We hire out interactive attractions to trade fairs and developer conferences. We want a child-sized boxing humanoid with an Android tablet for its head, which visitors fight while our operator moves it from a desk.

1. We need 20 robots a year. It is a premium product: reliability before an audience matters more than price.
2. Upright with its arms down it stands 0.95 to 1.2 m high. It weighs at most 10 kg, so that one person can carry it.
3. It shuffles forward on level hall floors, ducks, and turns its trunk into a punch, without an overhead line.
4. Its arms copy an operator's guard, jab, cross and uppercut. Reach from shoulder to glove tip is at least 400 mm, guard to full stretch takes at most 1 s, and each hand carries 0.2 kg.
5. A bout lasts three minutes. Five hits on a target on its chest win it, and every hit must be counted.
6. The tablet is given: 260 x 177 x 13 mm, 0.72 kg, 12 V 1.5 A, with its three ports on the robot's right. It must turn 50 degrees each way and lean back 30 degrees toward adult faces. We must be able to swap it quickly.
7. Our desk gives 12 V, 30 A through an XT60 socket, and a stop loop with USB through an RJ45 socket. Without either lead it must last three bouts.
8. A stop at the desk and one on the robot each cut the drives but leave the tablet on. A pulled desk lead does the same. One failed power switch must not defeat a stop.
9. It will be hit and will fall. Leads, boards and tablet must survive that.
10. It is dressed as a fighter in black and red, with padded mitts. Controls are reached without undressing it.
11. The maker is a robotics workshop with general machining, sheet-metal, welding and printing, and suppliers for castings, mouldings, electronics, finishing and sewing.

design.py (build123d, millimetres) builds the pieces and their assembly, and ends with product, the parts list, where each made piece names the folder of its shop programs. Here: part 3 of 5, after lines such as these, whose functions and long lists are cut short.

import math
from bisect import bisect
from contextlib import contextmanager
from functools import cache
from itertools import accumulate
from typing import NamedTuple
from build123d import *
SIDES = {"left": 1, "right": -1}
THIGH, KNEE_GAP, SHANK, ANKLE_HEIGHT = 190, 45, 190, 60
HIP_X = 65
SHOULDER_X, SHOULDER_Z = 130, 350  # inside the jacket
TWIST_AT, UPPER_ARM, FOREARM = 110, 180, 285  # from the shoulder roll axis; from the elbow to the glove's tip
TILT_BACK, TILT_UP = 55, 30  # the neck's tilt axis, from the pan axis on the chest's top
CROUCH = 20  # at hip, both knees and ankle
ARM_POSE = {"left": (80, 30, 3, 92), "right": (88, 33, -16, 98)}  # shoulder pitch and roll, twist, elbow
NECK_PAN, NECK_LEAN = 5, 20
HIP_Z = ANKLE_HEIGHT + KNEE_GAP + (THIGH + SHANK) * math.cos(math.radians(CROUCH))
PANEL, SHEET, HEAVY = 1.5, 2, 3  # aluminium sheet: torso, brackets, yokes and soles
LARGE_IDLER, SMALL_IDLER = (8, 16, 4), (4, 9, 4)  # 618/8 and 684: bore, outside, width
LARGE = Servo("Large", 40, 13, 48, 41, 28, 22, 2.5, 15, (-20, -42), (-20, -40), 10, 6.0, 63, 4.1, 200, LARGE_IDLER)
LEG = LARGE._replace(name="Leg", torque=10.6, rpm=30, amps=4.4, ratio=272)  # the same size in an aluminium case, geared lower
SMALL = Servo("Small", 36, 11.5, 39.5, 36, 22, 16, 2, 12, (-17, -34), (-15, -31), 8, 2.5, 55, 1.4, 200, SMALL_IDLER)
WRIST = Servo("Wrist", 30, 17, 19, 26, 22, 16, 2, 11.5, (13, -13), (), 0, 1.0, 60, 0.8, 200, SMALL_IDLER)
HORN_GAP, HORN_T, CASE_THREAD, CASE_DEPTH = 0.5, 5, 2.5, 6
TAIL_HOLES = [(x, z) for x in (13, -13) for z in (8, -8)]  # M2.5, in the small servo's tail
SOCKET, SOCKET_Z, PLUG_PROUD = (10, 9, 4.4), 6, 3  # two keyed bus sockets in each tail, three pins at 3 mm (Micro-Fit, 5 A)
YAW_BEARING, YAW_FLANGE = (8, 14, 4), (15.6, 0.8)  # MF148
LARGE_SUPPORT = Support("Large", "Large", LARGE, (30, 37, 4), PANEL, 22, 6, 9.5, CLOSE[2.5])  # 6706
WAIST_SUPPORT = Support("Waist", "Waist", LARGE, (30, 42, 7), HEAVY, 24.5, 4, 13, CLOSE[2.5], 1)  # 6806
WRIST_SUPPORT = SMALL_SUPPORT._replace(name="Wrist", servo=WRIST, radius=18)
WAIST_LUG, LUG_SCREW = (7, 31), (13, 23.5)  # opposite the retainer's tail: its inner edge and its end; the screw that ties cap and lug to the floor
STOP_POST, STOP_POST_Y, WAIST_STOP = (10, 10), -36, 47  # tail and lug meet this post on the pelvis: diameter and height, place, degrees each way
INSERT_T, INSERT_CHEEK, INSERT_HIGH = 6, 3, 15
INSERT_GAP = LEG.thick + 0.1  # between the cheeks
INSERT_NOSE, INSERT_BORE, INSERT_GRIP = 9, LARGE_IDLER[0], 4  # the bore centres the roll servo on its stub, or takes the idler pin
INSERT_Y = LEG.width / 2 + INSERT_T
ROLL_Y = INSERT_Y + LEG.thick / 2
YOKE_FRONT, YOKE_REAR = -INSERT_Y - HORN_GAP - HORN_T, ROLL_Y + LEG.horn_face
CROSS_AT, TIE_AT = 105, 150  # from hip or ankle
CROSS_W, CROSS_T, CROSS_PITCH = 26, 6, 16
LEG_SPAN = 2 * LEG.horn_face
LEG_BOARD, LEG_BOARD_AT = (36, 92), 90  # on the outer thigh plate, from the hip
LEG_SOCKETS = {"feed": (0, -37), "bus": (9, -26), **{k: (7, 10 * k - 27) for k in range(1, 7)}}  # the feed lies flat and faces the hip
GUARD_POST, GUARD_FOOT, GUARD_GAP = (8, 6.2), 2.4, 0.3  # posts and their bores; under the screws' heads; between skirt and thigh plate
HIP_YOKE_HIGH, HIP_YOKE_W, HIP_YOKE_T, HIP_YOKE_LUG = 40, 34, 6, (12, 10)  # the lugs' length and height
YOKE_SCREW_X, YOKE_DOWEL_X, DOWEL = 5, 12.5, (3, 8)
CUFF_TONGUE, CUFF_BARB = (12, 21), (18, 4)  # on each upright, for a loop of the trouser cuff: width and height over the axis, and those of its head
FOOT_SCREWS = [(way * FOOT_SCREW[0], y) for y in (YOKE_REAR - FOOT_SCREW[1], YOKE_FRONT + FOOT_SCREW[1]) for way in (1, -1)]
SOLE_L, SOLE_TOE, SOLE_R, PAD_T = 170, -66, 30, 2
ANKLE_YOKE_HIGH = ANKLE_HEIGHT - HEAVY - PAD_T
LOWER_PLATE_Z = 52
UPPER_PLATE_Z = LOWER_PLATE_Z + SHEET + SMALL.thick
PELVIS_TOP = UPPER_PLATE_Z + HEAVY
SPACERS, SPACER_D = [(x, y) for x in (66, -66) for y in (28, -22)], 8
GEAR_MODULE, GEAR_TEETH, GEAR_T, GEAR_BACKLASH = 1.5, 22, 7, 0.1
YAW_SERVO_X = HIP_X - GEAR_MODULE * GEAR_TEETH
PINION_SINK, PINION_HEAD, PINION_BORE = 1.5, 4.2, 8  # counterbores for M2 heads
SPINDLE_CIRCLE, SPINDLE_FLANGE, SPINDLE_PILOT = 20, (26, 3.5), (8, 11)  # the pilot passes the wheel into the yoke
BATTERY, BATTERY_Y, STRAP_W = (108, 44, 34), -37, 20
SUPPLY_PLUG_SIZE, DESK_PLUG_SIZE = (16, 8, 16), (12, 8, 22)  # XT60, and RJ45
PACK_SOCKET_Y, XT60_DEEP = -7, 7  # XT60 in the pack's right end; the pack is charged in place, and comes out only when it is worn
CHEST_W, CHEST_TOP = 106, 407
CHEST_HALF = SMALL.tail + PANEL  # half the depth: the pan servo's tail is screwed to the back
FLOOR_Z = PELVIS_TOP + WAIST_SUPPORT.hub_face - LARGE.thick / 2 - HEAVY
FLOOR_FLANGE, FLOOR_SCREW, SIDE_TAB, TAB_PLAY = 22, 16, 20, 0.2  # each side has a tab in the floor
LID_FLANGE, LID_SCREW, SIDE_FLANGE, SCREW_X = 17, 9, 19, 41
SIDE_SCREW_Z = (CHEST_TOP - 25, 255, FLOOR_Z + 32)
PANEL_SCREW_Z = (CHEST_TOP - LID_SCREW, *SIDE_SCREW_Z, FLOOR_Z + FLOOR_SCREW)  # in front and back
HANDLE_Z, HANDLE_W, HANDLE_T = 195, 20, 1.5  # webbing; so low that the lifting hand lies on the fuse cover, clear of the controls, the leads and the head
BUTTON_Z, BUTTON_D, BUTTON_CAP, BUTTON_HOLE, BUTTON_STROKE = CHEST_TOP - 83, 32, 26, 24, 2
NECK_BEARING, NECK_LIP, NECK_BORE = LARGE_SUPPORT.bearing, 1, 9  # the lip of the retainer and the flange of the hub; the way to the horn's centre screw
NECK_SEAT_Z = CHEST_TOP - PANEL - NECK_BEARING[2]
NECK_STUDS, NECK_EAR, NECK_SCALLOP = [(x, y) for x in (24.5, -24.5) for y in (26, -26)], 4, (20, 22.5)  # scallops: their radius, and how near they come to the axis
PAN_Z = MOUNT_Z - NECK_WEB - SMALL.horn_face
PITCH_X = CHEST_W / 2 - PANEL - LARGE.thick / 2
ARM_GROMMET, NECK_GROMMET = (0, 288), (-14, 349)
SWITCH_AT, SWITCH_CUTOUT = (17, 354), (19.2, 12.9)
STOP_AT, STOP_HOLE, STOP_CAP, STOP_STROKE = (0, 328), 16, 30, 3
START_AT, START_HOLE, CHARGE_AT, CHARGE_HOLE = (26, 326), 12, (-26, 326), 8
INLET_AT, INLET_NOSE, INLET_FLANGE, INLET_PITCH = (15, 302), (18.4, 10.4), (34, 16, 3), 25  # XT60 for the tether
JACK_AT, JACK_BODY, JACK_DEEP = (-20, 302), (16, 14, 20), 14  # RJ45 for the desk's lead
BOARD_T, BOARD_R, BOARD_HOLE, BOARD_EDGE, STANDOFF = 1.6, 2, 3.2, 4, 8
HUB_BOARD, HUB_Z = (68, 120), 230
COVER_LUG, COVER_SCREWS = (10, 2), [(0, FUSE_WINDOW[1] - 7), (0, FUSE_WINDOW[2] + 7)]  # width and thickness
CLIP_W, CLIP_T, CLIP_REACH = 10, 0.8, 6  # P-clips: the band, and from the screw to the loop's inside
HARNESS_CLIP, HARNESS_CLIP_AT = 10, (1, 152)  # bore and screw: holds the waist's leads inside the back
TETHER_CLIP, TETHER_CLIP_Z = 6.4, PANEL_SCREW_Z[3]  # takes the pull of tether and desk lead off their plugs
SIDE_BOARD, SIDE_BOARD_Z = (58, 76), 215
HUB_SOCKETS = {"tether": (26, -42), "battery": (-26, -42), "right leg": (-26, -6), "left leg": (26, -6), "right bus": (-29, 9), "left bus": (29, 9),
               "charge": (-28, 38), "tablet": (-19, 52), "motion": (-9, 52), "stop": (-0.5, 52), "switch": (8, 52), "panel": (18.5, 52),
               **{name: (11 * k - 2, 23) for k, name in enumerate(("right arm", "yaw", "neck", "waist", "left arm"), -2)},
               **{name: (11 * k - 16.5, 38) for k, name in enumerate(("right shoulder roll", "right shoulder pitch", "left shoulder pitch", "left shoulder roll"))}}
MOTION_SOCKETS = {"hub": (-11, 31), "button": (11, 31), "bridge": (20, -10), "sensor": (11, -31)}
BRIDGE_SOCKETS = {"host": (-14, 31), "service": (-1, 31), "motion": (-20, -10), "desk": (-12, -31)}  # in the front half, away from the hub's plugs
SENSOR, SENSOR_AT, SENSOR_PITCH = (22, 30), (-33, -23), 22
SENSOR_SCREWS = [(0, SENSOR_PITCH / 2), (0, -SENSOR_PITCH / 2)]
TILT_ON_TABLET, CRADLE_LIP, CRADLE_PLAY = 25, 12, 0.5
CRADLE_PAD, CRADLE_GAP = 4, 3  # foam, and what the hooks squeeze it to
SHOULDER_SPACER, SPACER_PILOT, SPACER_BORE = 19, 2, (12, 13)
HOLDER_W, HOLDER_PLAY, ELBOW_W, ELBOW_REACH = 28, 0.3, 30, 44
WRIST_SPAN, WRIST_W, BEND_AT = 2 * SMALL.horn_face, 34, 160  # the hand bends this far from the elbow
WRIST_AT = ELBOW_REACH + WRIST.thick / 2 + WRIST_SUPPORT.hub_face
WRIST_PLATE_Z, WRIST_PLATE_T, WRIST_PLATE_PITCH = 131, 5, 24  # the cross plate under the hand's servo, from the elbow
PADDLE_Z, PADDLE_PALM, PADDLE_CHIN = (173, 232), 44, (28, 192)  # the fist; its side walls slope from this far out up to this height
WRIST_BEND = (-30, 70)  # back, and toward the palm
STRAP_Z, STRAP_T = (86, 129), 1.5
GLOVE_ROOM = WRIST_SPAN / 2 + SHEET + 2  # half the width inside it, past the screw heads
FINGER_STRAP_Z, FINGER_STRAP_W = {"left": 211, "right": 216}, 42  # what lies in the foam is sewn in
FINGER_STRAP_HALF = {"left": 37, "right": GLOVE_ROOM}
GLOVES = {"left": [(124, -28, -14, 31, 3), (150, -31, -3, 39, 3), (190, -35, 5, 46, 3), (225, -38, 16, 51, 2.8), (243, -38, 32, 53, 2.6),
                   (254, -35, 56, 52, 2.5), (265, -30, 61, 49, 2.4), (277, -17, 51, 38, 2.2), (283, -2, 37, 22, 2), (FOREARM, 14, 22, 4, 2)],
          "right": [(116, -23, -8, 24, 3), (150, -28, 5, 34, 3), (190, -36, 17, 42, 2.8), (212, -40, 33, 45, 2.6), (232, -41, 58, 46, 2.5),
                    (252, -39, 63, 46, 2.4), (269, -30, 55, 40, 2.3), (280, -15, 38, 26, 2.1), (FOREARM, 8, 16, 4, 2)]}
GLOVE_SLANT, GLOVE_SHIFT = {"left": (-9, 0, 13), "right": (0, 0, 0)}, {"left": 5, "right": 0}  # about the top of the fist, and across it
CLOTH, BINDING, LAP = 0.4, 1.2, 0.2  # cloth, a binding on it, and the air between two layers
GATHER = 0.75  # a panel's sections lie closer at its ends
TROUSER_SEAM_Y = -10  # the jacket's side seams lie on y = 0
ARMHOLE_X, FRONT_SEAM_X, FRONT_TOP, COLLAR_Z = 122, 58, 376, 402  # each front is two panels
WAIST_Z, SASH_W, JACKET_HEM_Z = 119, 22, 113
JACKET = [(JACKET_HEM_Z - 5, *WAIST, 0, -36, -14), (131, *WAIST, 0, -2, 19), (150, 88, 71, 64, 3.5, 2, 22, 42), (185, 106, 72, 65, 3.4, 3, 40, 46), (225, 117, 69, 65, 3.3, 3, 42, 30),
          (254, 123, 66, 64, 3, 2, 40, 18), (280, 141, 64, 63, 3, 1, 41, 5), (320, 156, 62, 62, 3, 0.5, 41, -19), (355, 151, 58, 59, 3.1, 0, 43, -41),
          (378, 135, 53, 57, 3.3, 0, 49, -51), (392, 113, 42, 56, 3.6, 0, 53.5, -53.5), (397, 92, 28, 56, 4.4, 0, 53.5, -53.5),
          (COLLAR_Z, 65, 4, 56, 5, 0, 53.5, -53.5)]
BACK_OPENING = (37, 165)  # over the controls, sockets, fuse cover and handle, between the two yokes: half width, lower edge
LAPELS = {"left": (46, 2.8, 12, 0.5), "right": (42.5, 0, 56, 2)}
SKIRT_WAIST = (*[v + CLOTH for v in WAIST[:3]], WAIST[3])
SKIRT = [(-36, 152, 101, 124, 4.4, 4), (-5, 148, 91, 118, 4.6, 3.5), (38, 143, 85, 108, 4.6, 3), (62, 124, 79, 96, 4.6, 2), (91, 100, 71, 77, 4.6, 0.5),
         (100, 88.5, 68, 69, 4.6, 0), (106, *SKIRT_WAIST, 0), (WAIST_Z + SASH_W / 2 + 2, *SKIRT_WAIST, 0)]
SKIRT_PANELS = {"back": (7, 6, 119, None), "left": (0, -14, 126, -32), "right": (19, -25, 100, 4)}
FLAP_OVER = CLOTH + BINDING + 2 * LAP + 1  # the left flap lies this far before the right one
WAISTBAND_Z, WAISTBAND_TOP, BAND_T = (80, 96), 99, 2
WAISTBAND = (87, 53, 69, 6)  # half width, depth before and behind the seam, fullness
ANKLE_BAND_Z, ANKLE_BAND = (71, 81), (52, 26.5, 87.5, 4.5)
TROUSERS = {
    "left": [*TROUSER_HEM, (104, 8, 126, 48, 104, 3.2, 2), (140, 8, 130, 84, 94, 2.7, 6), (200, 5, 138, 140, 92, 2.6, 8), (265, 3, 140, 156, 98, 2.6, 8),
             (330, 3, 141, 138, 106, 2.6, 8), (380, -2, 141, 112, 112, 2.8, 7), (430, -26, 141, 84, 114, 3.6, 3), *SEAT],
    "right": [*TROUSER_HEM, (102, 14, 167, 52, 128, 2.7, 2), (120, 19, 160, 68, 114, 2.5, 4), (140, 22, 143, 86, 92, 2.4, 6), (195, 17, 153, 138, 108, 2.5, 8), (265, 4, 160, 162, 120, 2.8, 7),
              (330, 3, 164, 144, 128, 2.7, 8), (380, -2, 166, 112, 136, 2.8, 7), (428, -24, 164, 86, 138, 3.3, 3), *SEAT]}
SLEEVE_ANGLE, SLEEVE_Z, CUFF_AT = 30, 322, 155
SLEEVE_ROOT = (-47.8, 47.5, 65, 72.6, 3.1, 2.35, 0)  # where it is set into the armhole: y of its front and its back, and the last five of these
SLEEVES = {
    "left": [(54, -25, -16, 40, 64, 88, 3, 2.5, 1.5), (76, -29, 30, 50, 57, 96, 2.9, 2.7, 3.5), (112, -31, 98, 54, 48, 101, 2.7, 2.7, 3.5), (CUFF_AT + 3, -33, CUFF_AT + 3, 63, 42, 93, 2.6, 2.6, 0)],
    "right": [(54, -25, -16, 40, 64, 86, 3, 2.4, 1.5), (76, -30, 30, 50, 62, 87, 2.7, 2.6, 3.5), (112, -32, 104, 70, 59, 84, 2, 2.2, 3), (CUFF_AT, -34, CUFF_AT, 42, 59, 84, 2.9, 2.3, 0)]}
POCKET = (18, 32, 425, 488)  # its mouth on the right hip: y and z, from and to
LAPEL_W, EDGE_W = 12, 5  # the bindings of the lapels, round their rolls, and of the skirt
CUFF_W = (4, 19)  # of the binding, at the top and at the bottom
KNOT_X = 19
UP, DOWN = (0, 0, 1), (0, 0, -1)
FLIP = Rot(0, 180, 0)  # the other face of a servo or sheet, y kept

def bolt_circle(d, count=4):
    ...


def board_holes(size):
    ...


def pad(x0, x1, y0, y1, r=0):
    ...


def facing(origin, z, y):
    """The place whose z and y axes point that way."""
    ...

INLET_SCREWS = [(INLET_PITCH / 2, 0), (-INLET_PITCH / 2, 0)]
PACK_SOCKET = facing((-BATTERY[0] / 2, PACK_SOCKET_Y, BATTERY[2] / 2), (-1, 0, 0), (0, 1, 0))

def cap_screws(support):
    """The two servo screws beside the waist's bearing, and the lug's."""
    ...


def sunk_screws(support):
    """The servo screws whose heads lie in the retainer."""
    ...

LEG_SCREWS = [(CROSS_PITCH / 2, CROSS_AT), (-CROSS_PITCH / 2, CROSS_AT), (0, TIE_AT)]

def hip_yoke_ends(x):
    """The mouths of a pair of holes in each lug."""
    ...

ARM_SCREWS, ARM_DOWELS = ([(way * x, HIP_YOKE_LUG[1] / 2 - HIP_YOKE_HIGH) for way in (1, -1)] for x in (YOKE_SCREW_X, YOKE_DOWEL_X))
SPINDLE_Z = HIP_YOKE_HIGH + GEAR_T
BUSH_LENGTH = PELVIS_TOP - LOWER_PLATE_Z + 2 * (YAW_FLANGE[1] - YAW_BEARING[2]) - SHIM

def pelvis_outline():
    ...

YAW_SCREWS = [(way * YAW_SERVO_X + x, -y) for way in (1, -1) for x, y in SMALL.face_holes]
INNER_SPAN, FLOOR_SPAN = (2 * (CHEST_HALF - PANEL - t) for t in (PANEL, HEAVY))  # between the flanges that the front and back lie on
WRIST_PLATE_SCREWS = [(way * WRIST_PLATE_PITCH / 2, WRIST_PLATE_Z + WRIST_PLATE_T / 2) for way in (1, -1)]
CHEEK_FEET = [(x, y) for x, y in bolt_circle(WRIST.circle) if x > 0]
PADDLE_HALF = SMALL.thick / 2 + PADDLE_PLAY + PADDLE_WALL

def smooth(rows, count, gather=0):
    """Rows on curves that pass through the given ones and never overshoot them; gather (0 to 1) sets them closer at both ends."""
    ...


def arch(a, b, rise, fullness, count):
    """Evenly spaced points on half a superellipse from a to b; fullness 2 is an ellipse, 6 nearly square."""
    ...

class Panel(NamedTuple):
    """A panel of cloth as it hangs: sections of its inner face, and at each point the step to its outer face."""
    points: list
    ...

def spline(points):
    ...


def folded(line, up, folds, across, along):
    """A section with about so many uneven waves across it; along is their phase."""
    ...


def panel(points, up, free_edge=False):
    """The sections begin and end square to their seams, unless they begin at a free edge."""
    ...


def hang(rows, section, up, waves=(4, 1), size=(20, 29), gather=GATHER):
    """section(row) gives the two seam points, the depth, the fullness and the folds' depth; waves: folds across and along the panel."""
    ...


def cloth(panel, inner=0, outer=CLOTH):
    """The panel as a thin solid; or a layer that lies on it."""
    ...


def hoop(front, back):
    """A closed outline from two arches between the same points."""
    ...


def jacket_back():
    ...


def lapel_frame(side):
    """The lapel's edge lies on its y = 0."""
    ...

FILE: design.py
@cache
def jacket_front(side, count=27):
    """From the lapel's edge to the side seam; its folds fan out from the sash to the shoulder."""
    s, up, (top, lean, roll, flat), points = SIDES[side], Vector(0, -1, 0), LAPELS[side], []
    for z, half, depth, _, fullness, folds, *edges in smooth(JACKET, 44, GATHER):
        edge, base = edges[s < 0], -top - (FRONT_TOP - z) * math.tan(math.radians(lean))
        line = spline(folded(arch(Vector(-s * half, 0, z), Vector(s * half, 0, z), up * depth, fullness, 61), up, folds, 6, -z / 50))
        start = bisect(range(4000), s * edge, key=lambda k: s * line.position_at(k / 4000).X) / 4000
        row = [line @ (start + (1 - start) * (j / (count - 1)) ** 1.6) for j in range(count)]
        rise = lambda p: (1 - max(1 - abs(p.X - row[0].X) / roll, 0) ** 2) ** flat
        points.append([Vector(p.X, max(p.Y, base + (p.Y - base) * rise(p)), z) for p in row])
    return panel(points, up, free_edge=True)


@cache
def skirt(part):
    way, k, over = (1, 3, 0) if part == "back" else (-1, 2, FLAP_OVER if part == "left" else 0)
    return hang(SKIRT, lambda r: ((-r[1], 0, r[0]), (r[1], 0, r[0]), r[k] + over, *r[4:]), (0, way, 0), (6, 0.2), (40, 49))


@cache
def trouser_leg(side, half):
    x, (way, k) = SIDES[side], (-1, 3) if half == "front" else (1, 4)
    return hang(TROUSERS[side], lambda r: ((x * r[1], TROUSER_SEAM_Y, r[0]), (x * r[2], TROUSER_SEAM_Y, r[0]), r[k], *r[5:]), (0, way, 0), (4.6, 0.8 * x), (40, 37))


def sleeve_root():
    """The rows that lie in the armhole and run on inside the jacket as its seam allowance; the first is square to the cuff."""
    (front, back, above, below, *sizes), cos, sin = SLEEVE_ROOT, math.cos(math.radians(SLEEVE_ANGLE)), math.sin(math.radians(SLEEVE_ANGLE))
    plan = lambda x, y: ((x - SHOULDER_X) * sin - y * cos, (x - SHOULDER_X) * cos + y * sin)
    start, slant = ARMHOLE_X - 14, (back - front) * sin / cos
    return [(*plan(start + 8 * k, front), *plan(start - slant + k * (slant + 16) / 2, back), above, below - 18 * (2 - k), *sizes) for k in range(3)]


@cache
def sleeve(side, half):
    """-y runs along the arm, and x outward on the left."""
    x, (way, k) = SIDES[side], (1, 4) if half == "top" else (-1, 5)
    return hang(sleeve_root() + SLEEVES[side], lambda r: ((x * r[1], -r[0], 0), (x * r[3], -r[2], 0), r[k], r[k + 2], r[8]), (0, 0, way), (0.8, 5), (40, 25))


def trimmed(shell, outline, place=Pos()):
    """The part of a panel that lies within an outline in x and z."""
    with BuildPart() as p:
        add(shell)
        extrude(place * (Plane.XZ * outline), amount=CHEST_TOP, both=True, mode=Mode.INTERSECT)
    return p.part


def make_jacket_back():
    return trimmed(cloth(jacket_back()), pad(-ARMHOLE_X, ARMHOLE_X, JACKET_HEM_Z, BACK_OPENING[1]))


def jacket_yoke(s):
    return trimmed(cloth(jacket_back()), pad(s * BACK_OPENING[0], s * ARMHOLE_X, BACK_OPENING[1], CHEST_TOP))


def make_jacket_left_yoke():
    return jacket_yoke(1)


def make_jacket_right_yoke():
    return jacket_yoke(-1)


def jacket_side(side):
    return trimmed(cloth(jacket_front(side)), pad(SIDES[side] * FRONT_SEAM_X, SIDES[side] * ARMHOLE_X, JACKET_HEM_Z, CHEST_TOP))


def make_jacket_left_side():
    return jacket_side("left")


def make_jacket_right_side():
    return jacket_side("right")


def jacket_lap(side):
    return trimmed(cloth(jacket_front(side)), pad(-FRONT_SEAM_X, FRONT_SEAM_X, JACKET_HEM_Z - FRONT_TOP, 0), lapel_frame(side))


def make_jacket_left_front():
    return jacket_lap("left")


def make_jacket_right_front():
    return jacket_lap("right")


def hem_frame(part):
    """x runs along the hem of a panel of the skirt."""
    slope, hem, *_ = SKIRT_PANELS[part]
    return Pos(0, 0, hem) * Rot(0, slope, 0)


def skirt_panel(part):
    slope, hem, top, edge = SKIRT_PANELS[part]
    span = {"back": (-CHEST_TOP, CHEST_TOP), "left": (edge, CHEST_TOP), "right": (-CHEST_TOP, edge)}[part]
    return trimmed(cloth(skirt(part)), pad(*span, 0, (top - hem) * math.cos(math.radians(slope))), hem_frame(part))


def make_skirt_back():
    return skirt_panel("back")


def make_skirt_left_flap():
    return skirt_panel("left")


def make_skirt_right_flap():
    return skirt_panel("right")


def trouser_panel(side, half):
    with BuildPart() as p:
        add(cloth(trouser_leg(side, half)))
        split(bisect_by=Plane.YZ, keep=Keep.TOP if side == "left" else Keep.BOTTOM)  # the crotch seam
    return p.part


def make_trousers_left_front():
    return trouser_panel("left", "front")


def make_trousers_left_back():
    return trouser_panel("left", "back")


def make_trousers_right_front():
    return trouser_panel("right", "front")


def make_trousers_right_back():
    return trouser_panel("right", "back")


def make_sleeve_left_top():
    return cloth(sleeve("left", "top"))


def make_sleeve_left_bottom():
    return cloth(sleeve("left", "bottom"))


def make_sleeve_right_top():
    return cloth(sleeve("right", "top"))


def make_sleeve_right_bottom():
    return cloth(sleeve("right", "bottom"))


def make_lapel(side):
    """Red binding along the front's edge, from the sash over the shoulder to the collar; the right one ends where it passes under the left."""
    front = jacket_front(side)

    def edge(i, depth):
        line, run = spline(front.layer(i, depth)), front.points[i][0] - front.points[i - 1][0]
        wide = LAPEL_W * min(math.hypot(run.X, run.Z) / run.Z, 1.8)
        return [line @ (k / 7 * min(wide / line.length, 0.8)) for k in range(8)]

    rows = [(edge(i, CLOTH), edge(i, CLOTH + 1)) for i in range(7 if side == "left" else 12, len(front.points))]
    return cloth(Panel([a for a, _ in rows], [[q - p for p, q in zip(a, b)] for a, b in rows], front.up), 0, BINDING)


def make_flap_binding(side):
    """Red binding down a flap's free edge from the sash; on the right flap, which hangs out under the left, it starts lower, and runs on along the hem for the lap."""
    _, hem, _, edge = SKIRT_PANELS[side]
    outline = pad(edge, edge + SIDES[side] * EDGE_W, 0, WAIST_Z - SASH_W / 2 - hem - (0 if side == "left" else 2 * SASH_W))
    if side == "right":
        outline += pad(SKIRT_PANELS["left"][3] - EDGE_W, edge, 0, EDGE_W)
    return trimmed(cloth(skirt(side), CLOTH, CLOTH + BINDING), outline, hem_frame(side))


def make_pocket_welt():
    """Black binding over the mouth of the hip pocket."""
    with BuildPart() as p:
        add(cloth(trouser_leg("right", "back"), CLOTH, CLOTH + BINDING))
        extrude(Plane.YZ.offset(-HIP_X) * pad(*POCKET), amount=-CHEST_TOP, mode=Mode.INTERSECT)
    return p.part


def make_collar():
    """Red binding that stands on the jacket's neck edge, and leans on the chest's rear corners."""
    z, half, _, depth, fullness, *_ = JACKET[-1]
    rows = [(z, half, depth), (z + 3, half - 7, depth - 3), (z + 5, half - 8.5, depth - 4)]
    return cloth(hang(rows, lambda r: ((-r[1], 0, r[0]), (r[1], 0, r[0]), r[2], fullness, 0), (0, 1, 0), size=(3, 33), gather=0), -0.5, 2)


def make_cuff(side):
    """Red binding round the sleeve's end; it hangs wider at the bottom."""
    top, bottom = sleeve(side, "top"), sleeve(side, "bottom")
    high, low = SLEEVES[side][-1][4:6]

    def outline(depth, share):
        shift = lambda p: p - Vector(0, share * (CUFF_W[0] + (CUFF_W[1] - CUFF_W[0]) * (high - p.Z) / (high + low)), 0)
        return hoop([shift(p) for p in top.layer(-1, depth)], [shift(p) for p in bottom.layer(-1, depth)])

    with BuildPart() as p:
        add(Solid.make_loft([outline(CLOTH + 2, 0), outline(CLOTH + 2, 1)]))
        add(Solid.make_loft([outline(-1.5, -0.1), outline(-1.5, 1.1)]), mode=Mode.SUBTRACT)
    return p.part


def girth(half, front, back, fullness, seam, z=0, more=0):
    """A closed outline round the body, grown by more."""
    a, b = Vector(-half - more, seam, z), Vector(half + more, seam, z)
    return hoop(arch(a, b, Vector(0, -front - more, 0), fullness, 37), arch(a, b, Vector(0, back + more, 0), fullness, 37))


def make_waistband():
    """Elastic that gathers the trousers round the upper pelvis plate."""
    with BuildPart() as p:
        extrude(Face(girth(*WAISTBAND, TROUSER_SEAM_Y)) - pelvis_outline(), amount=WAISTBAND_TOP - WAISTBAND_Z[0], dir=(0, 0, 1))
    return p.part


def make_ankle_band():
    """Elastic that gathers the trouser leg round the two uprights of the foot; a loop over each one's tongue keeps it from riding up."""
    high, neck = ANKLE_BAND_Z[1] - ANKLE_BAND_Z[0], CUFF_TONGUE[0] / 2
    with BuildPart() as p:
        extrude(Face(girth(*ANKLE_BAND, TROUSER_SEAM_Y), [girth(*ANKLE_BAND, TROUSER_SEAM_Y, more=-BAND_T)]), amount=high, dir=(0, 0, 1))
        for y, out in ((YOKE_FRONT, -1), (YOKE_REAR, 1)):
            with BuildSketch(Plane.XY.offset(high)):
                add(pad(-neck - BAND_T, neck + BAND_T, y - out * BAND_T, y + out * (HEAVY + BAND_T / 2)))
                add(pad(-neck, neck, y, y + out * HEAVY), mode=Mode.SUBTRACT)
            extrude(amount=-high / 2)
    return p.part


def oval(x, y, z, half_x, half_y, fullness=2.5):
    a, b = Vector(x - half_x, y, z), Vector(x + half_x, y, z)
    return hoop(arch(a, b, Vector(0, -half_y, 0), fullness, 13), arch(a, b, Vector(0, half_y, 0), fullness, 13))


def make_sash():
    """A band round the waist, with its knot, one loop and two hanging ends."""
    half, front, back, fullness = SKIRT_WAIST
    round_skirt, y = lambda z, more: girth(half, front + FLAP_OVER, back, fullness, 0, z, CLOTH + more), -front - FLAP_OVER - 9
    with BuildPart() as p:
        add(Solid.make_loft([round_skirt(WAIST_Z + k * SASH_W / 2, more) for k, more in ((-1, 1.5), (0, 3), (1, 1.5))]))
        add(Solid.make_loft([oval(KNOT_X, y, WAIST_Z + z, w, d) for z, w, d in ((-16, 7, 4), (-9, 14, 8), (0, 16, 9), (9, 13, 8), (15, 6, 4))]))
        add(Solid.make_loft([oval(KNOT_X + x, y - 1, WAIST_Z + z, w, d) for x, z, w, d in ((5, 4, 5, 3), (14, 15, 12, 6), (18, 26, 11, 6), (19, 32, 5, 3))]))
        for end in (((-4, -4, -6, 6, 3), (-16, -13, -28, 22, 1.8), (-15, -22, -55, 18, 1.5), (-14, -27, -82, 18, 1.2)),
                    ((5, -1, -6, 5, 3), (12, -8, -30, 15, 1.8), (17, -15, -70, 19, 1.5), (20, -22, -108, 23, 1.2))):
            add(Solid.make_loft([oval(KNOT_X + x, y + dy, WAIST_Z + z, w, d) for x, dy, z, w, d in end]))
        add(Solid.make_loft([round_skirt(WAIST_Z + k * SASH_W, 0) for k in (-0.6, 0.6)]), mode=Mode.SUBTRACT)
    return p.part


@cache
def make_glove(side):
    """A karate mitt: foam under red skin over the back of the hand and the knuckles; the palm is open."""
    top, back = Pos(0, 0, PADDLE_Z[1]), -SMALL.width / 2 - 0.5
    skin = Solid.make_loft([oval((x0 + x1) / 2, 0, z, (x1 - x0) / 2, half, fullness) for z, x0, x1, half, fullness in smooth(GLOVES[side], 16)])
    with BuildPart() as p:
        add(top * Pos(0, GLOVE_SHIFT[side]) * Rot(*GLOVE_SLANT[side]) * top.inverse() * skin)
        extrude(top * pad(back, 100, -GLOVE_ROOM, GLOVE_ROOM), amount=-PADDLE_Z[1], mode=Mode.SUBTRACT)
        # The tail thins out behind the wrist, which bends back into it
        extrude(Pos(0, 0, BEND_AT) * Rot(0, -WRIST_BEND[0], 0) * pad(back - 1, 100, -GLOVE_ROOM, GLOVE_ROOM), amount=-BEND_AT, mode=Mode.SUBTRACT)
    return p.part


def make_wrist_strap():
    """Hook-and-loop band round the wrist bracket, with its loose end."""
    x, y, high = WRIST_W / 2, WRIST_SPAN / 2 + SHEET, STRAP_Z[1] - STRAP_Z[0]
    with BuildPart() as p:
        with BuildSketch(Plane.XY.offset(STRAP_Z[0])):
            add(pad(-x - STRAP_T, x + STRAP_T, -y - STRAP_T, y + STRAP_T, STRAP_T))
            add(pad(-x, x, -y, y), mode=Mode.SUBTRACT)
        extrude(amount=high)
        extrude(Plane.XY.offset(STRAP_Z[0] + 14) * pad(-x - STRAP_T, -x, y - 2, y + 26), amount=high - 14)
    return p.part


def make_finger_strap(side):
    """A wide elastic band that is sewn to the mitt's two sides, and curves round the fist."""
    shift, half = GLOVE_SHIFT[side], FINGER_STRAP_HALF[side]
    with BuildPart() as p:
        with BuildSketch(Plane.XY.offset(FINGER_STRAP_Z[side])):
            add(pad(-PADDLE_PALM, PADDLE_PALM + STRAP_T, shift - half, shift + half, half - shift - PADDLE_HALF))
            add(pad(-PADDLE_PALM, PADDLE_PALM, shift - half + STRAP_T, shift + half - STRAP_T, half - shift - PADDLE_HALF - STRAP_T), mode=Mode.SUBTRACT)
            split(bisect_by=Plane.YZ)
        extrude(amount=FINGER_STRAP_W)
        add(make_glove(side), mode=Mode.SUBTRACT)
    return p.part


# ================================================================ where each copy goes, and in what order
places, bodies, joins, joints, stops, drives, couples, slings, bends, cables, tools = {}, {"pelvis": []}, [], [], [], [], [], [], [], [], []
order = [[]]  # the steps of the whole robot, then those of each open sub-assembly
frames = {}  # of servos, links and boards, for the leads
CHAINED = ("left hip yaw", "neck pan", "arm twist", "elbow", "wrist turn")  # these pass the bus on, and use both sockets


def point(place, *xyz):
    return (place * Pos(*xyz)).position


def way(place, direction=UP):
    return point(place, *direction) - place.position


def listed(vector):
    return [round(v, 3) for v in vector]


def copy(piece, place, body):
    places.setdefault(piece, []).append(place)
    name = f"{piece}-{len(places[piece])}"
    bodies.setdefault(body, []).append(name)
    return name


def step(names, source=None, travel=40, **more):
    order[-1].append({"put": list(names), **({"from": listed(source), "travel": travel} if source is not None and order[-1] else {}), **more})


def put(piece, place, body, source=UP, travel=40):
    """One copy, which comes from source in its own coordinates."""
    name = copy(piece, place, body)
    step([name], way(place, source), travel)
    return name


def put_all(piece, place, points, z, body, travel=25, on=None, join="press"):
    """Screws or nuts at points of the plane z, all from above it."""
    names = [copy(piece, place * Pos(x, y, z), body) for x, y in points]
    step(names, way(place), travel)
    joins.extend([name, on, join] for name in names if on)
    return names


@contextmanager
def aside(name, source, travel):
    """A sub-assembly: built aside, then put in as one."""
    order.append([])
    yield
    steps = order.pop()
    order[-1].append({"group": name, "steps": steps})
    step(["@" + name], source, travel)


def hinge(name, on, moves, at, axis, limits, pose=0):
    """limits count from the upright robot. Only the waist has stops: the controller keeps to the limits, and keeps one limb off another."""
    joints.append({"name": name, "type": "hinge", "on": on, "moves": moves, "at": listed(at), "axis": listed(axis), **({"range": [v - pose for v in limits]} if limits else {})})


def only_socket(joint):
    """1: the one nearer the horn."""
    return -1 if joint.endswith(("roll", "waist", "shoulder pitch", "hip yaw")) else 1


def put_servo(servo, joint, place, case_body, horn_body, clock, source, travel=70):
    """A servo with its horn's holes turned to the direction clock of the link that it moves; returns the horn's place."""
    horn = facing(place.position, way(place), clock)
    names = [copy(f"{servo.name} servo", place, case_body), copy(f"{servo.name} horn", horn, horn_body)]
    step(names, way(place, source), travel)
    # Peak is the stall torque, and the speed is without load. Rated is what the servo holds without end, a fifth of stall;
    # a stand on one leg asks up to 2.6 times that, and a level, stretched arm twice, so both last seconds.
    drives.append({"joint": joint, "by": names, "rated": round(servo.torque / 5, 2), "peak": servo.torque, "speed": 6 * servo.rpm, "brake": False})
    frames[joint] = (case_body, place, servo)
    sockets = (1, -1) if joint.endswith(CHAINED) else (only_socket(joint),)
    plugs = [copy("Bus plug", place * Pos(0, SOCKET[1] - servo.tail, k * SOCKET_Z), case_body) for k in sockets]
    if joint.endswith("elbow"):  # the holder's base is behind the tail
        step(plugs, path=[listed(way(place, (0, -SOCKET[1] - 1, 0))), listed(way(place, (0, 0, 40)))])
    else:
        step(plugs, way(place, (0, -1, 0)), SOCKET[1] + 1)
    joins.extend([name, names[0], "press"] for name in plugs)  # the plugs hold by a friction latch and pull out by hand
    return horn


def put_bearing(kind, place, inner_body, outer_body, travel=20, source=UP):
    names = [copy(f"{kind} inner", place, inner_body), copy(f"{kind} outer", place, outer_body)]
    step(names, way(place, source), travel)
    return names


def put_idler(servo, place, case_body, fork_body):
    """place: 0.5 off the stub's root, z pointing out. The bearing is pressed into the idler by its outer ring, and then slides onto the stub."""
    size = "Large" if servo.idler == LARGE_IDLER else "Small"
    with aside(f"{size.lower()} idler {len(places.get(f'{size} idler', ())) + 1}", way(place), 20):
        seat = put(f"{size} idler", place, fork_body)
        joins.append([put_bearing(f"{size} idler bearing", place, case_body, fork_body, source=DOWN)[1], seat, "press"])


def put_rear_idler(servo, horn, case_body, fork_body):
    put_idler(servo, horn * FLIP * Pos(0, 0, servo.thick / 2 + HORN_GAP), case_body, fork_body)


def screw_horn(servo, horn, body, t=SHEET, face=None, count=4):
    piece = "Sunk screw M2x6" if servo is SMALL else "Sunk screw M2.5x6" if t == SHEET else "Sunk screw M2.5x8"
    put_all(piece, horn, bolt_circle(servo.circle, count), (face or servo.horn_face) + t, body)


def screw_fork(servo, horn, body, t=SHEET):
    screw_horn(servo, horn, body, t)
    screw_horn(servo, horn * FLIP, body, t)


def screw_side(servo, place, turn, t, body):
    """Four screws into one side of a servo's case."""
    put_all("Screw M2.5x6" if t < HEAVY else "Screw M2.5x8", place * Rot(0, turn, 0), [(z, y) for y, z in servo.side_holes], servo.width / 2 + t, body)


def put_support(support, place, horn, case_body, horn_body):
    """The bearing is pressed into the retainer on the bench, and the hub slid in with its shim; the hub's pilot then centres the unit on the servo.
    At the waist a shim lies on each side of the inner ring: the two are picked to suit the horn, and always add up to the same."""
    servo, base, face = support.servo, support.servo.thick / 2 + support.wall, horn * Pos(0, 0, support.servo.horn_face)
    shim = f"Shim {support.bearing[0]}"
    with aside(f"{horn_body} support", way(place), 30):
        seat = put(f"{support.name} retainer", place * Pos(0, 0, base), case_body)
        joins.append([put_bearing(f"{support.size} support bearing", face * Pos(0, 0, support.lift), horn_body, case_body)[1], seat, "press"])
        put(shim, face * Pos(0, 0, support.lift + support.bearing[2]), horn_body)
        put(f"{support.size} hub", face * Pos(0, 0, support.washer), horn_body)
        if support.washer:
            put(shim, face * Pos(0, 0, support.washer), horn_body, DOWN)
            put("Waist washer", face, horn_body, DOWN)
    put_all("Screw M2.5x12", place, sunk_screws(support), base + support.grip, case_body)
    if cap_screws(support):
        put("Waist cap", place * Pos(0, 0, base + support.thick), case_body)
        put_all("Sunk screw M2.5x20", place, cap_screws(support)[:2], base + support.thick + SHEET, case_body)
        put_all("Sunk screw M2.5x16", place, [LUG_SCREW], base + support.thick + SHEET, case_body)


def put_block(side, kind, at, tail, link, link_body, yoke_body):
    """Hip or ankle: pitch and roll servos whose axes cross at at; tail: 1 if the servos' tails point up. Returns the pitch horn, the roll horn and the front idler."""
    body, y = f"{side} {kind}", (0, 0, -tail)
    roll = at * facing((0, ROLL_Y, 0), (0, 1, 0), y)
    pitch = at * facing((0, 0, 0), (SIDES[side], 0, 0), y)
    rear, front = (at * facing((0, k * INSERT_Y, 0), (0, -k, 0), y) for k in (1, -1))

    def screw_cheeks(insert):
        for face in (pitch, pitch * FLIP):
            near = [(x, v) for x, v in LEG.face_holes if (point(face, x, v, 0) - at.position).dot(insert.position - at.position) > 0]
            put_all("Screw M2.5x8", face, near, INSERT_GAP / 2 + INSERT_CHEEK, body)

    roll_horn = put_servo(LEG, f"{body} roll", roll, body, yoke_body, y, UP)
    put("Insert", rear, body)
    put_all("Screw M2.5x8", rear, LEG.face_holes, INSERT_GRIP, body)
    pitch_horn = put_servo(LEG, f"{body} pitch", pitch, body, link_body, way(link), (tail * SIDES[side], 0, 0))
    screw_cheeks(rear)
    with aside(f"{body} front insert", way(front, DOWN), 40):
        put("Insert", front, body)
        put("Idler pin", front, body, travel=20)
    screw_cheeks(front)
    put_rear_idler(LEG, pitch_horn, body, link_body)
    put_idler(LEG, front * FLIP * Pos(0, 0, HORN_GAP), body, yoke_body)
    return pitch_horn, roll_horn, front * FLIP


def put_foot(ankle, roll_horn, front, body):
    """Each angle is drawn up to its horn or idler; the front one's holes in the sole take up what the block is longer or shorter."""
    def put_angle(y, turn, source):
        put("Ankle yoke", ankle * Pos(0, y, -ANKLE_YOKE_HIGH) * Rot(0, 0, turn), body, source, 20)

    with aside(f"{body} unit", (0, 1, 0), 30):
        sole = put("Sole", ankle * Pos(0, 0, PAD_T - ANKLE_HEIGHT), body)
        joins.append([put("Sole pad", ankle * Pos(0, 0, -ANKLE_HEIGHT), body, DOWN), sole, "glue"])
        put_angle(YOKE_REAR, 90, UP)
        put_all("Screw M3x6", ankle, FOOT_SCREWS[:2], HEAVY - ANKLE_YOKE_HIGH, body)
    screw_horn(LEG, roll_horn, body, HEAVY, count=8)
    put_angle(YOKE_FRONT, -90, (1, 0, 0))
    screw_horn(LEG, front, body, HEAVY, HORN_GAP + HORN_T)
    put_all("Screw M3x6", ankle, FOOT_SCREWS[2:], HEAVY - ANKLE_YOKE_HIGH, body)


def put_hip_yoke(hip, roll_horn, front, body):
    place = hip * facing((0, 0, HIP_YOKE_HIGH), DOWN, (0, 1, 0))

    def put_arm_plate(y):
        arm = hip * facing((0, y, 0), (0, y, 0), DOWN)
        put("Hip yoke arm", arm, body, travel=20)
        put_all("Screw M3x8", arm, ARM_SCREWS, HEAVY, body)

    with aside(f"{body} unit", (0, 1, 0), 30):
        bridge = put("Hip yoke", place, body)
        for at in hip_yoke_ends(YOKE_DOWEL_X):
            joins.append([put("Dowel", place * at * Pos(0, 0, HEAVY - DOWEL[1]), body, travel=15), bridge, "press"])
        with aside(f"{body} spindle", UP, 30):
            put("Yaw spindle", hip * Pos(0, 0, SPINDLE_Z), body)
            put("Yaw wheel", hip * Pos(0, 0, HIP_YOKE_HIGH), body, DOWN)
        put_all("Sunk screw M3x16", place, bolt_circle(SPINDLE_CIRCLE), HIP_YOKE_T, body)
        put_arm_plate(YOKE_REAR)
    screw_horn(LEG, roll_horn, body, HEAVY, count=8)
    put_arm_plate(YOKE_FRONT)
    screw_horn(LEG, front, body, HEAVY, HORN_GAP + HORN_T)


def frame_plate(end, toward, k):
    """end is the hip or ankle axis, toward the direction of the knee, k the side."""
    return end * facing((k * LEG_SPAN / 2, 0, 0), (k, 0, 0), toward)


def put_outer_plate(piece, end, toward, s, body):
    """With its cross plate and tie, and on the thigh with the leg's board; it goes onto the horn's boss along the axis."""
    plate = frame_plate(end, toward, s)
    with aside(f"{body} frame", way(plate), 70):
        sheet, board = put(piece, plate, body), plate * Pos(0, LEG_BOARD_AT)
        if piece == "Thigh plate":
            put_standoffs(board, board_holes(LEG_BOARD), sheet, body)
        put("Cross plate", end * facing((0, 0, 0), toward, (0, 1, 0)) * Pos(0, 0, CROSS_AT - CROSS_T / 2), body)
        put_all("Screw M3x8", plate, LEG_SCREWS[:2], SHEET, body)
        put("Leg tie", plate * Pos(0, TIE_AT, -LEG_SPAN), body, DOWN, 20)
        put_all("Screw M3x8", plate, LEG_SCREWS[2:], SHEET, body)
        if piece == "Thigh plate":
            put("Leg board", board * Pos(0, 0, STANDOFF), body)
            frames[f"{body} board"] = (body, board * Pos(0, 0, STANDOFF), LEG_SOCKETS)


def put_inner_plate(piece, end, toward, s, body, horns):
    plate = frame_plate(end, toward, -s)
    put(piece, plate, body, travel=20)
    put_all("Screw M3x8", plate, LEG_SCREWS, SHEET, body)
    for horn in horns:
        screw_horn(LEG, horn * FLIP, body)


def put_knee(side, axes, links):
    """Returns the upper and the lower horn."""
    s, knee, horns = SIDES[side], f"{side} knee", []
    outer, inner = (Pos((axes[0] + axes[1]) / 2) * facing((0, 0, 0), (k * s, 0, 0), (0, 1, 0)) for k in (1, -1))
    servos = [facing(axis, (s, 0, 0), (0, 1, 0)) for axis in axes]
    put("Knee plate", outer * Pos(0, 0, LEG.thick / 2), knee)
    for name, servo, link, body in zip(("upper", "lower"), servos, links, ("thigh", "shank")):
        horns.append(put_servo(LEG, f"{side} {name} knee", servo, knee, f"{side} {body}", way(link), DOWN))
        put_all("Screw M2.5x6", servo, LEG.face_holes, LEG.thick / 2 + SHEET, knee)
    put("Knee plate", inner * Pos(0, 0, LEG.thick / 2), knee)
    for servo, horn, body in zip(servos, horns, ("thigh", "shank")):
        put_all("Screw M2.5x6", servo * FLIP, LEG.face_holes, LEG.thick / 2 + SHEET, knee)
        put_rear_idler(LEG, horn, knee, f"{side} {body}")
    return horns


def put_leg(side):
    """From the foot up, plate by plate: each part is screwed as it is placed."""
    s = SIDES[side]
    ankle, hip = Pos(s * HIP_X, 0, ANKLE_HEIGHT), Pos(s * HIP_X, 0, HIP_Z)
    thigh, shank = hip * Rot(-CROUCH, 0, 0), ankle * Rot(CROUCH, 0, 0)
    upper_axis, lower_axis = point(thigh, 0, 0, -THIGH), point(shank, 0, 0, SHANK)
    foot, yoke, knee, upper, lower = (f"{side} {name}" for name in ("foot", "hip yoke", "knee", "thigh", "shank"))

    ankle_horn, roll_horn, front = put_block(side, "ankle", ankle, 1, shank, lower, foot)
    put_foot(ankle, roll_horn, front, foot)
    put_outer_plate("Shank plate", shank, UP, s, lower)
    screw_horn(LEG, ankle_horn, lower, count=8)
    with aside(f"{knee} unit", (-s, 0, 0), 70):
        upper_horn, lower_horn = put_knee(side, (upper_axis, lower_axis), (thigh, shank))
    screw_horn(LEG, lower_horn, lower, count=8)
    put_inner_plate("Shank plate", shank, UP, s, lower, (ankle_horn, lower_horn))
    put_outer_plate("Thigh plate", thigh, DOWN, s, upper)
    screw_horn(LEG, upper_horn, upper, count=8)
    with aside(f"{side} hip unit", (-s, 0, 0), 70):
        hip_horn, roll_horn, front = put_block(side, "hip", hip, -1, thigh, upper, yoke)
        put_hip_yoke(hip, roll_horn, front, yoke)
    screw_horn(LEG, hip_horn, upper, count=8)
    put_inner_plate("Thigh plate", thigh, DOWN, s, upper, (upper_horn, hip_horn))
    board = frame_plate(thigh, DOWN, s) * Pos(0, LEG_BOARD_AT)
    put("Leg guard", board, upper)  # once the leads are plugged in
    put_all("Screw M3x8", board, board_holes(LEG_BOARD), STANDOFF + BOARD_T + GUARD_FOOT, upper, 40)

    hinge(f"{side} hip yaw", "pelvis", yoke, hip.position, (0, 0, s), (-45, 45))
    hinge(f"{side} hip roll", yoke, f"{side} hip", hip.position, (0, -s, 0), (-55, 90))
    hinge(f"{side} hip pitch", f"{side} hip", upper, hip.position, (-1, 0, 0), (-45, 110), CROUCH)
    hinge(f"{side} upper knee", upper, knee, upper_axis, (1, 0, 0), (0, 88), CROUCH)
    hinge(f"{side} lower knee", knee, lower, lower_axis, (1, 0, 0), (0, 88), CROUCH)
    hinge(f"{side} ankle pitch", lower, f"{side} ankle", ankle.position, (-1, 0, 0), (-60, 60), CROUCH)
    hinge(f"{side} ankle roll", f"{side} ankle", foot, ankle.position, (0, -s, 0), (-30, 30))
    frames[upper], frames[lower] = thigh, shank


HIPS = Pos(0, 0, HIP_Z)
BAY = HIPS * Pos(0, BATTERY_Y, LOWER_PLATE_Z + SHEET)
PACK_PLUG = BAY * PACK_SOCKET * Pos(0, 0, SUPPLY_PLUG_SIZE[2] - XT60_DEEP) * FLIP

def put_pelvis():
    """The yaw gears run greased; each servo is slid in its holes to set the backlash."""
    seats = {side: HIPS * Pos(s * HIP_X, 0) for side, s in SIDES.items()}
    lower = put("Lower pelvis plate", HIPS * Pos(0, 0, LOWER_PLATE_Z), "pelvis")
    for side, seat in seats.items():
        joins.append([put_bearing("Yaw bearing", seat * Pos(0, 0, LOWER_PLATE_Z - YAW_FLANGE[1]), f"{side} hip yoke", "pelvis", source=DOWN)[1], lower, "press"])
    for at in SPACERS:
        put_all("Spacer", HIPS, [at], LOWER_PLATE_Z + SHEET, "pelvis")
        put_all("Flange screw M3x8", HIPS * FLIP, [(-at[0], at[1])], -LOWER_PLATE_Z, "pelvis")
    for side, s in SIDES.items():
        place = HIPS * facing((s * YAW_SERVO_X, 0, UPPER_PLATE_Z - SMALL.thick / 2), DOWN, (0, -1, 0))
        mesh = Rot(0, 0, 180 / GEAR_TEETH)  # a gap faces the wheel's tooth
        horn = put_servo(SMALL, f"{side} hip yaw", place, "pelvis", f"{side} yaw pinion", way(mesh, (0, 1, 0)), DOWN)
        put_all("Screw M2.5x6", place, SMALL.face_holes, SMALL.thick / 2 + SHEET, "pelvis")
        pinion = put("Yaw pinion", horn * Pos(0, 0, SMALL.horn_face), f"{side} yaw pinion")
        put_all("Screw M2x10", horn, bolt_circle(SMALL.circle), SMALL.horn_face + GEAR_T - PINION_SINK, f"{side} yaw pinion")
        hinge(f"{side} yaw servo", "pelvis", f"{side} yaw pinion", place.position, (0, 0, s), None)
        couples.append({"follows": f"{side} yaw servo", "drive": f"{side} hip yaw", "ratio": -1, "between": [pinion, pinion.replace("pinion", "wheel")]})
        ring = seats[side] * Pos(0, 0, LOWER_PLATE_Z - YAW_FLANGE[1] + YAW_BEARING[2])
        put("Yaw bush", ring, f"{side} hip yoke")
        put("Yaw shim", ring * Pos(0, 0, BUSH_LENGTH), f"{side} hip yoke")
    with aside("upper plate unit", UP, 40):
        upper = put("Upper pelvis plate", HIPS * Pos(0, 0, UPPER_PLATE_Z), "pelvis")
        joins.append([put("Pelvis edge grommet", HIPS * Pos(0, 0, UPPER_PLATE_Z), "pelvis", travel=10), upper, "snap"])
        put("Stop post", HIPS * Pos(0, STOP_POST_Y, PELVIS_TOP), "pelvis")
        put_all("Sunk screw M3x10", HIPS * FLIP, [(0, STOP_POST_Y)], -UPPER_PLATE_Z, "pelvis")
        for side, seat in seats.items():
            joins.append([put_bearing("Yaw bearing", seat * Pos(0, 0, PELVIS_TOP + YAW_FLANGE[1]) * FLIP, f"{side} hip yoke", "pelvis", source=DOWN)[1], upper, "press"])
    put_all("Flange screw M3x8", HIPS, SPACERS, PELVIS_TOP, "pelvis")
    put_all("Screw M2.5x8", HIPS, YAW_SCREWS, PELVIS_TOP, "pelvis")
    battery = put("Battery", BAY, "pelvis", (0, -1, 0), 60)
    joins.append([put_band("Battery strap", BAY, "pelvis", battery), lower, "tie"])
    joins.append([put("Pack plug", PACK_PLUG, "pelvis", DOWN, 12), battery, "press"])  # both poles; held by its contacts' springs


def put_flange_nuts(place, points, sheet, span=INNER_SPAN, flanges=(1, -1)):
    """Press nuts inside the flanges of a torso channel; points are (y, z) of the channel."""
    for k in flanges:
        names = [copy("Press nut M3", place * facing((k * span / 2, y, z), (-k, 0, 0), (0, 1, 0)), "torso") for y, z in points]
        step(names, way(place, (-k, 0, 0)), 12)
        joins.extend([name, sheet, "press"] for name in names)


def put_standoffs(place, points, sheet, body="torso"):
    """In the sheet whose far face is z = 0 of place."""
    put_all("Standoff M3x8", place, points, 0, body, on=sheet)


def put_board(piece, place, points, sockets=None):
    put(piece, place * Pos(0, 0, STANDOFF), "torso")
    put_all("Screw M3x6", place, points, STANDOFF + BOARD_T, "torso")
    frames[piece] = ("torso", place * Pos(0, 0, STANDOFF), sockets)


def put_grommet(place, sheet):
    joins.append([put("Grommet", place, "torso", DOWN, 15), sheet, "snap"])


def arm_frames(side):
    """Shoulder, upper arm, elbow link and forearm: the arm hangs along -z of each."""
    s, (pitch, roll, twist, elbow) = SIDES[side], ARM_POSE[side]
    shoulder = HIPS * Pos(s * SHOULDER_X, 0, SHOULDER_Z) * Rot(-pitch, 0, 0)
    upper = shoulder * Rot(0, -s * roll, 0)
    link = upper * Rot(0, 0, s * twist)
    return shoulder, upper, link, link * Pos(0, 0, -UPPER_ARM) * Rot(-elbow, 0, 0)


NECK = HIPS * Pos(0, 0, CHEST_TOP) * Rot(0, 0, NECK_PAN)
HEAD = NECK * Pos(0, TILT_BACK, TILT_UP) * Rot(-NECK_LEAN, 0, 0)
CRADLE = HEAD * facing((0, -SMALL.width / 2, -TILT_ON_TABLET), (0, -1, 0), UP)
SLATE = CRADLE * Pos(0, 0, SHEET + CRADLE_GAP)
FRONT = HIPS * facing((0, -CHEST_HALF, 0), (0, -1, 0), UP)  # z = 0 is the outer face
BACK = HIPS * facing((0, CHEST_HALF, 0), (0, -1, 0), UP)  # z points inward
LID_NUTS = [(SCREW_X, LID_SCREW), (-SCREW_X, LID_SCREW)]
SENSOR_SEAT = HIPS * Pos(*SENSOR_AT, FLOOR_Z) * Rot(0, 0, 90)
STOP, START, CHARGE, INLET, JACK, SWITCH = (BACK * Pos(*at) * FLIP for at in (STOP_AT, START_AT, CHARGE_AT, INLET_AT, JACK_AT, SWITCH_AT))  # z points out
INLET_PLUG, JACK_PLUG = (at * Pos(0, 0, size[2] - deep) * FLIP for at, size, deep in ((INLET, SUPPLY_PLUG_SIZE, XT60_DEEP), (JACK, DESK_PLUG_SIZE, JACK_DEEP)))
HARNESS_SEAT, TETHER_SEAT = BACK * Pos(*HARNESS_CLIP_AT, PANEL), BACK * Pos(SCREW_X, TETHER_CLIP_Z) * Rot(180, 0, 0)  # of the two P-clips


def put_back():
    """With the hub, the operator's controls and the pan servo; returns that servo's horn."""
    back, hub = put("Torso back", BACK, "torso"), BACK * Pos(0, HUB_Z)
    put_all("Press nut M3", BACK, COVER_SCREWS, PANEL, "torso", on=back)
    put_all("Press nut M3", BACK * Pos(*HARNESS_CLIP_AT) * FLIP, [(0, 0)], 0, "torso", on=back)
    put_standoffs(hub, board_holes(HUB_BOARD), back)
    joins.append([put("Back edge grommet", BACK, "torso", (0, -1, 0), 15), back, "glue"])
    put("Harness clip", HARNESS_SEAT, "torso")
    put_all("Screw M3x6", HARNESS_SEAT, [(0, 0)], 2 * CLIP_T, "torso")
    put_board("Power hub", hub, board_holes(HUB_BOARD), HUB_SOCKETS)
    put_grommet(BACK * Pos(*NECK_GROMMET), back)
    for piece, place in (("Main switch", SWITCH), ("Start button", START), ("Desk socket", JACK)):
        joins.append([put(piece, place, "torso"), back, "snap"])
    step([copy("Stop body", STOP, "torso"), copy("Stop cap", STOP, "stop")], way(STOP), 40)
    put("Stop nut", STOP * Pos(0, 0, -PANEL) * FLIP, "torso")
    put("Charge socket", CHARGE, "torso")
    put("Charge nut", CHARGE * Pos(0, 0, -PANEL) * FLIP, "torso")
    put("Tether socket", INLET, "torso", DOWN)
    put_all("Screw M3x6", INLET, INLET_SCREWS, 0, "torso")
    horn = put_servo(SMALL, "neck pan", HIPS * facing((0, 0, PAN_Z), UP, (0, -1, 0)), "torso", "neck", way(NECK, (0, 1, 0)), (0, 1, 0))
    put_all("Screw M2.5x6", BACK * FLIP * Pos(0, PAN_Z), TAIL_HOLES, 0, "torso")  # tightened when the neck's hub has drawn the servo into line
    return horn


def put_side(side):
    s = SIDES[side]
    place = HIPS * facing((s * CHEST_W / 2, 0, 0), (-s, 0, 0), UP)
    wall, seat = put("Torso side", place, "torso"), place * Pos(0, SIDE_BOARD_Z)
    put_flange_nuts(place, [(z, CHEST_W / 2 - SCREW_X) for z in SIDE_SCREW_Z], wall)
    put_flange_nuts(place, [(HANDLE_Z, CHEST_W / 2 - SCREW_X)], wall, flanges=(-s,))
    put_standoffs(seat, board_holes(SIDE_BOARD), wall)
    put_grommet(place * Pos(*ARM_GROMMET), wall)
    board, sockets = ("Motion board", MOTION_SOCKETS) if side == "left" else ("Bridge board", BRIDGE_SOCKETS)
    put_board(board, seat, board_holes(SIDE_BOARD), sockets)
    servo, shoulder = HIPS * facing((s * PITCH_X, 0, SHOULDER_Z), (s, 0, 0), UP), arm_frames(side)[0]
    horn = put_servo(LARGE, f"{side} shoulder pitch", servo, "torso", f"{side} shoulder", way(shoulder), DOWN)
    put_support(LARGE_SUPPORT, servo, horn, "torso", f"{side} shoulder")
    spacer = horn * Pos(0, 0, LARGE_SUPPORT.hub_face)
    put("Shoulder spacer", spacer, f"{side} shoulder")
    put("Shoulder bracket", spacer * Pos(0, 0, SHOULDER_SPACER), f"{side} shoulder")
    put_all("Screw M2.5x35", spacer, bolt_circle(LARGE.circle), SHOULDER_SPACER + SHEET, f"{side} shoulder", 45)


def screw_back(heights, sides=(1, -1)):
    put_all("Screw M3x6", BACK * FLIP, [(-k * SCREW_X, z) for z in heights for k in sides], 0, "torso")


def put_chest_top():
    """With the neck's bearing under it."""
    place, seat = HIPS * facing((0, 0, CHEST_TOP), DOWN, (1, 0, 0)), HIPS * Pos(0, 0, NECK_SEAT_Z - NECK_LIP)
    top = put("Chest top", place, "torso")
    put_flange_nuts(place, LID_NUTS, top)
    studs = [copy("Stud M3x10", HIPS * Pos(x, y, CHEST_TOP) * FLIP, "torso") for x, y in NECK_STUDS]
    step(studs, Vector(UP), 20)
    joins.extend([name, top, "press"] for name in studs)
    with aside("neck support", Vector(DOWN), 30):
        retainer = put("Neck retainer", seat, "torso")
        joins.append([put_bearing("Large support bearing", seat * Pos(0, 0, NECK_LIP), "neck", "torso")[1], retainer, "press"])
    put_all("Nut M3", seat * FLIP, NECK_STUDS, 0, "torso")


def put_torso():
    """The back is screwed to the floor, then each side and the top to the back; the front stays open. Returns the waist's and the neck's horns."""
    place = HIPS * Pos(0, 0, FLOOR_Z) * Rot(0, 0, 90)
    floor = put("Torso floor", place, "torso")
    put_flange_nuts(place, [(k * SCREW_X, FLOOR_SCREW) for k in (1, -1)], floor, FLOOR_SPAN)
    joins.append([put("Floor edge grommet", HIPS * Pos(0, 0, FLOOR_Z), "torso", travel=10), floor, "snap"])
    put_standoffs(SENSOR_SEAT, SENSOR_SCREWS, floor)
    put_board("Inertial sensor", SENSOR_SEAT, SENSOR_SCREWS)
    waist = HIPS * facing((0, 0, FLOOR_Z + HEAVY + LARGE.thick / 2), DOWN, (-1, 0, 0))
    waist_horn = put_servo(LARGE, "waist", waist, "torso", "pelvis", (0, 1, 0), DOWN)
    put_support(WAIST_SUPPORT, waist, waist_horn, "torso", "pelvis")
    with aside("back unit", (0, 1, 0), 90):
        pan_horn = put_back()
    screw_back(PANEL_SCREW_Z[-1:])
    for side, s in SIDES.items():
        with aside(f"{side} side unit", (s, 0, 0), 60):
            put_side(side)
        screw_back(PANEL_SCREW_Z[1:3], (s,))
    screw_back([TETHER_CLIP_Z], (-1,))
    put("Tether clip", TETHER_SEAT, "torso")
    put_all("Screw M3x8", TETHER_SEAT, [(0, 0)], 2 * CLIP_T, "torso")
    put("Neck hub", pan_horn * Pos(0, 0, SMALL.horn_face), "neck")
    with aside("top unit", UP, 40):
        put_chest_top()
    screw_back(PANEL_SCREW_Z[:1])
    put("Fuse cover", BACK * FLIP, "torso")
    put_all("Screw M3x6", BACK * FLIP, COVER_SCREWS, COVER_LUG[1], "torso")
    put("Handle", BACK * Pos(0, HANDLE_Z) * FLIP, "torso")
    put_all("Flange screw M3x8", BACK * FLIP, [(k * SCREW_X, HANDLE_Z) for k in (1, -1)], HANDLE_T, "torso")
    # The controller keeps 2 degrees short of each stop; the stops spare the leads while the robot is limp.
    hinge("waist", "pelvis", "torso", waist.position, UP, (-WAIST_STOP, WAIST_STOP))
    stops.extend({"joint": "waist", "at": k * WAIST_STOP, "between": ["Waist retainer-1", "Stop post-1"]} for k in (1, -1))
    return waist_horn, pan_horn


def close_chest():
    """The front goes on last, when the leads of legs, arms and head have been plugged into the boards."""
    with aside("front unit", (0, -1, 0), 60):
        put("Chest front", FRONT * Pos(0, 0, -PANEL), "torso")
        button = FRONT * Pos(0, BUTTON_Z)
        step([copy("Button body", button, "torso"), copy("Button cap", button, "button")], way(button), 40)
        put("Button nut", button * Pos(0, 0, -PANEL) * FLIP, "torso")
    put_all("Screw M3x6", FRONT, [(k * SCREW_X, z) for z in PANEL_SCREW_Z for k in (1, -1)], 0, "torso")
    # A finger pushes the hit button in, and the switch's own spring returns it; the stop button latches until it is turned.
    for name, body, at, stroke in (("hit button", "button", button, BUTTON_STROKE), ("stop button", "stop", STOP, STOP_STROKE)):
        joints.append({"name": name, "type": "slide", "on": "torso", "moves": body, "at": listed(at.position), "axis": listed(way(at, DOWN)), "range": [0, stroke], "holds_by": "hand"})


def hand_frame(side):
    """x points to the palm, z from the elbow to the glove."""
    return arm_frames(side)[3] * facing((0, 0, 0), DOWN, (0, SIDES[side], 0))


def put_forearm(side):
    """The wrist turns the fist about the forearm, and bends it toward the palm."""
    hand, (forearm, wrist, fist) = hand_frame(side), (f"{side} {name}" for name in ("forearm", "wrist", "hand"))
    base = hand * Pos(0, 0, ELBOW_REACH) * FLIP
    put("Elbow bracket", base, forearm)
    servo = hand * facing((0, 0, ELBOW_REACH + WRIST.thick / 2), UP, (-1, 0, 0))
    horn = put_servo(WRIST, f"{wrist} turn", servo, forearm, wrist, way(hand, (0, 1, 0)), UP)
    put_all("Screw M2.5x6", servo * FLIP, WRIST.face_holes, WRIST.thick / 2 + SHEET, forearm)
    put_support(WRIST_SUPPORT, servo, horn, forearm, wrist)
    for k, turn in ((1, 90), (-1, -90)):
        cheek = hand * Pos(0, 0, WRIST_AT) * Rot(0, 0, turn)
        put("Wrist cheek", cheek, wrist)
        put_all("Sunk screw M2x12", cheek, CHEEK_FEET, SHEET, wrist, 22)
    put("Wrist plate", hand * Pos(0, 0, WRIST_PLATE_Z), wrist)
    for k in (1, -1):
        put_all("Screw M2.5x8", hand * facing((0, 0, 0), (0, k, 0), UP), WRIST_PLATE_SCREWS, WRIST_SPAN / 2 + SHEET, wrist)
    with aside(f"{fist} unit", way(hand), 50):
        servo = hand * facing((0, 0, BEND_AT), (0, 1, 0), DOWN)
        horn = put_servo(SMALL, f"{wrist} bend", servo, fist, wrist, way(hand), UP)
        put_rear_idler(SMALL, horn, fist, wrist)
        put("Paddle", hand, fist)
        for face in (servo, servo * FLIP):
            put_all("Screw M2.5x6", face, SMALL.face_holes, PADDLE_HALF, fist)
    screw_fork(SMALL, horn, wrist)
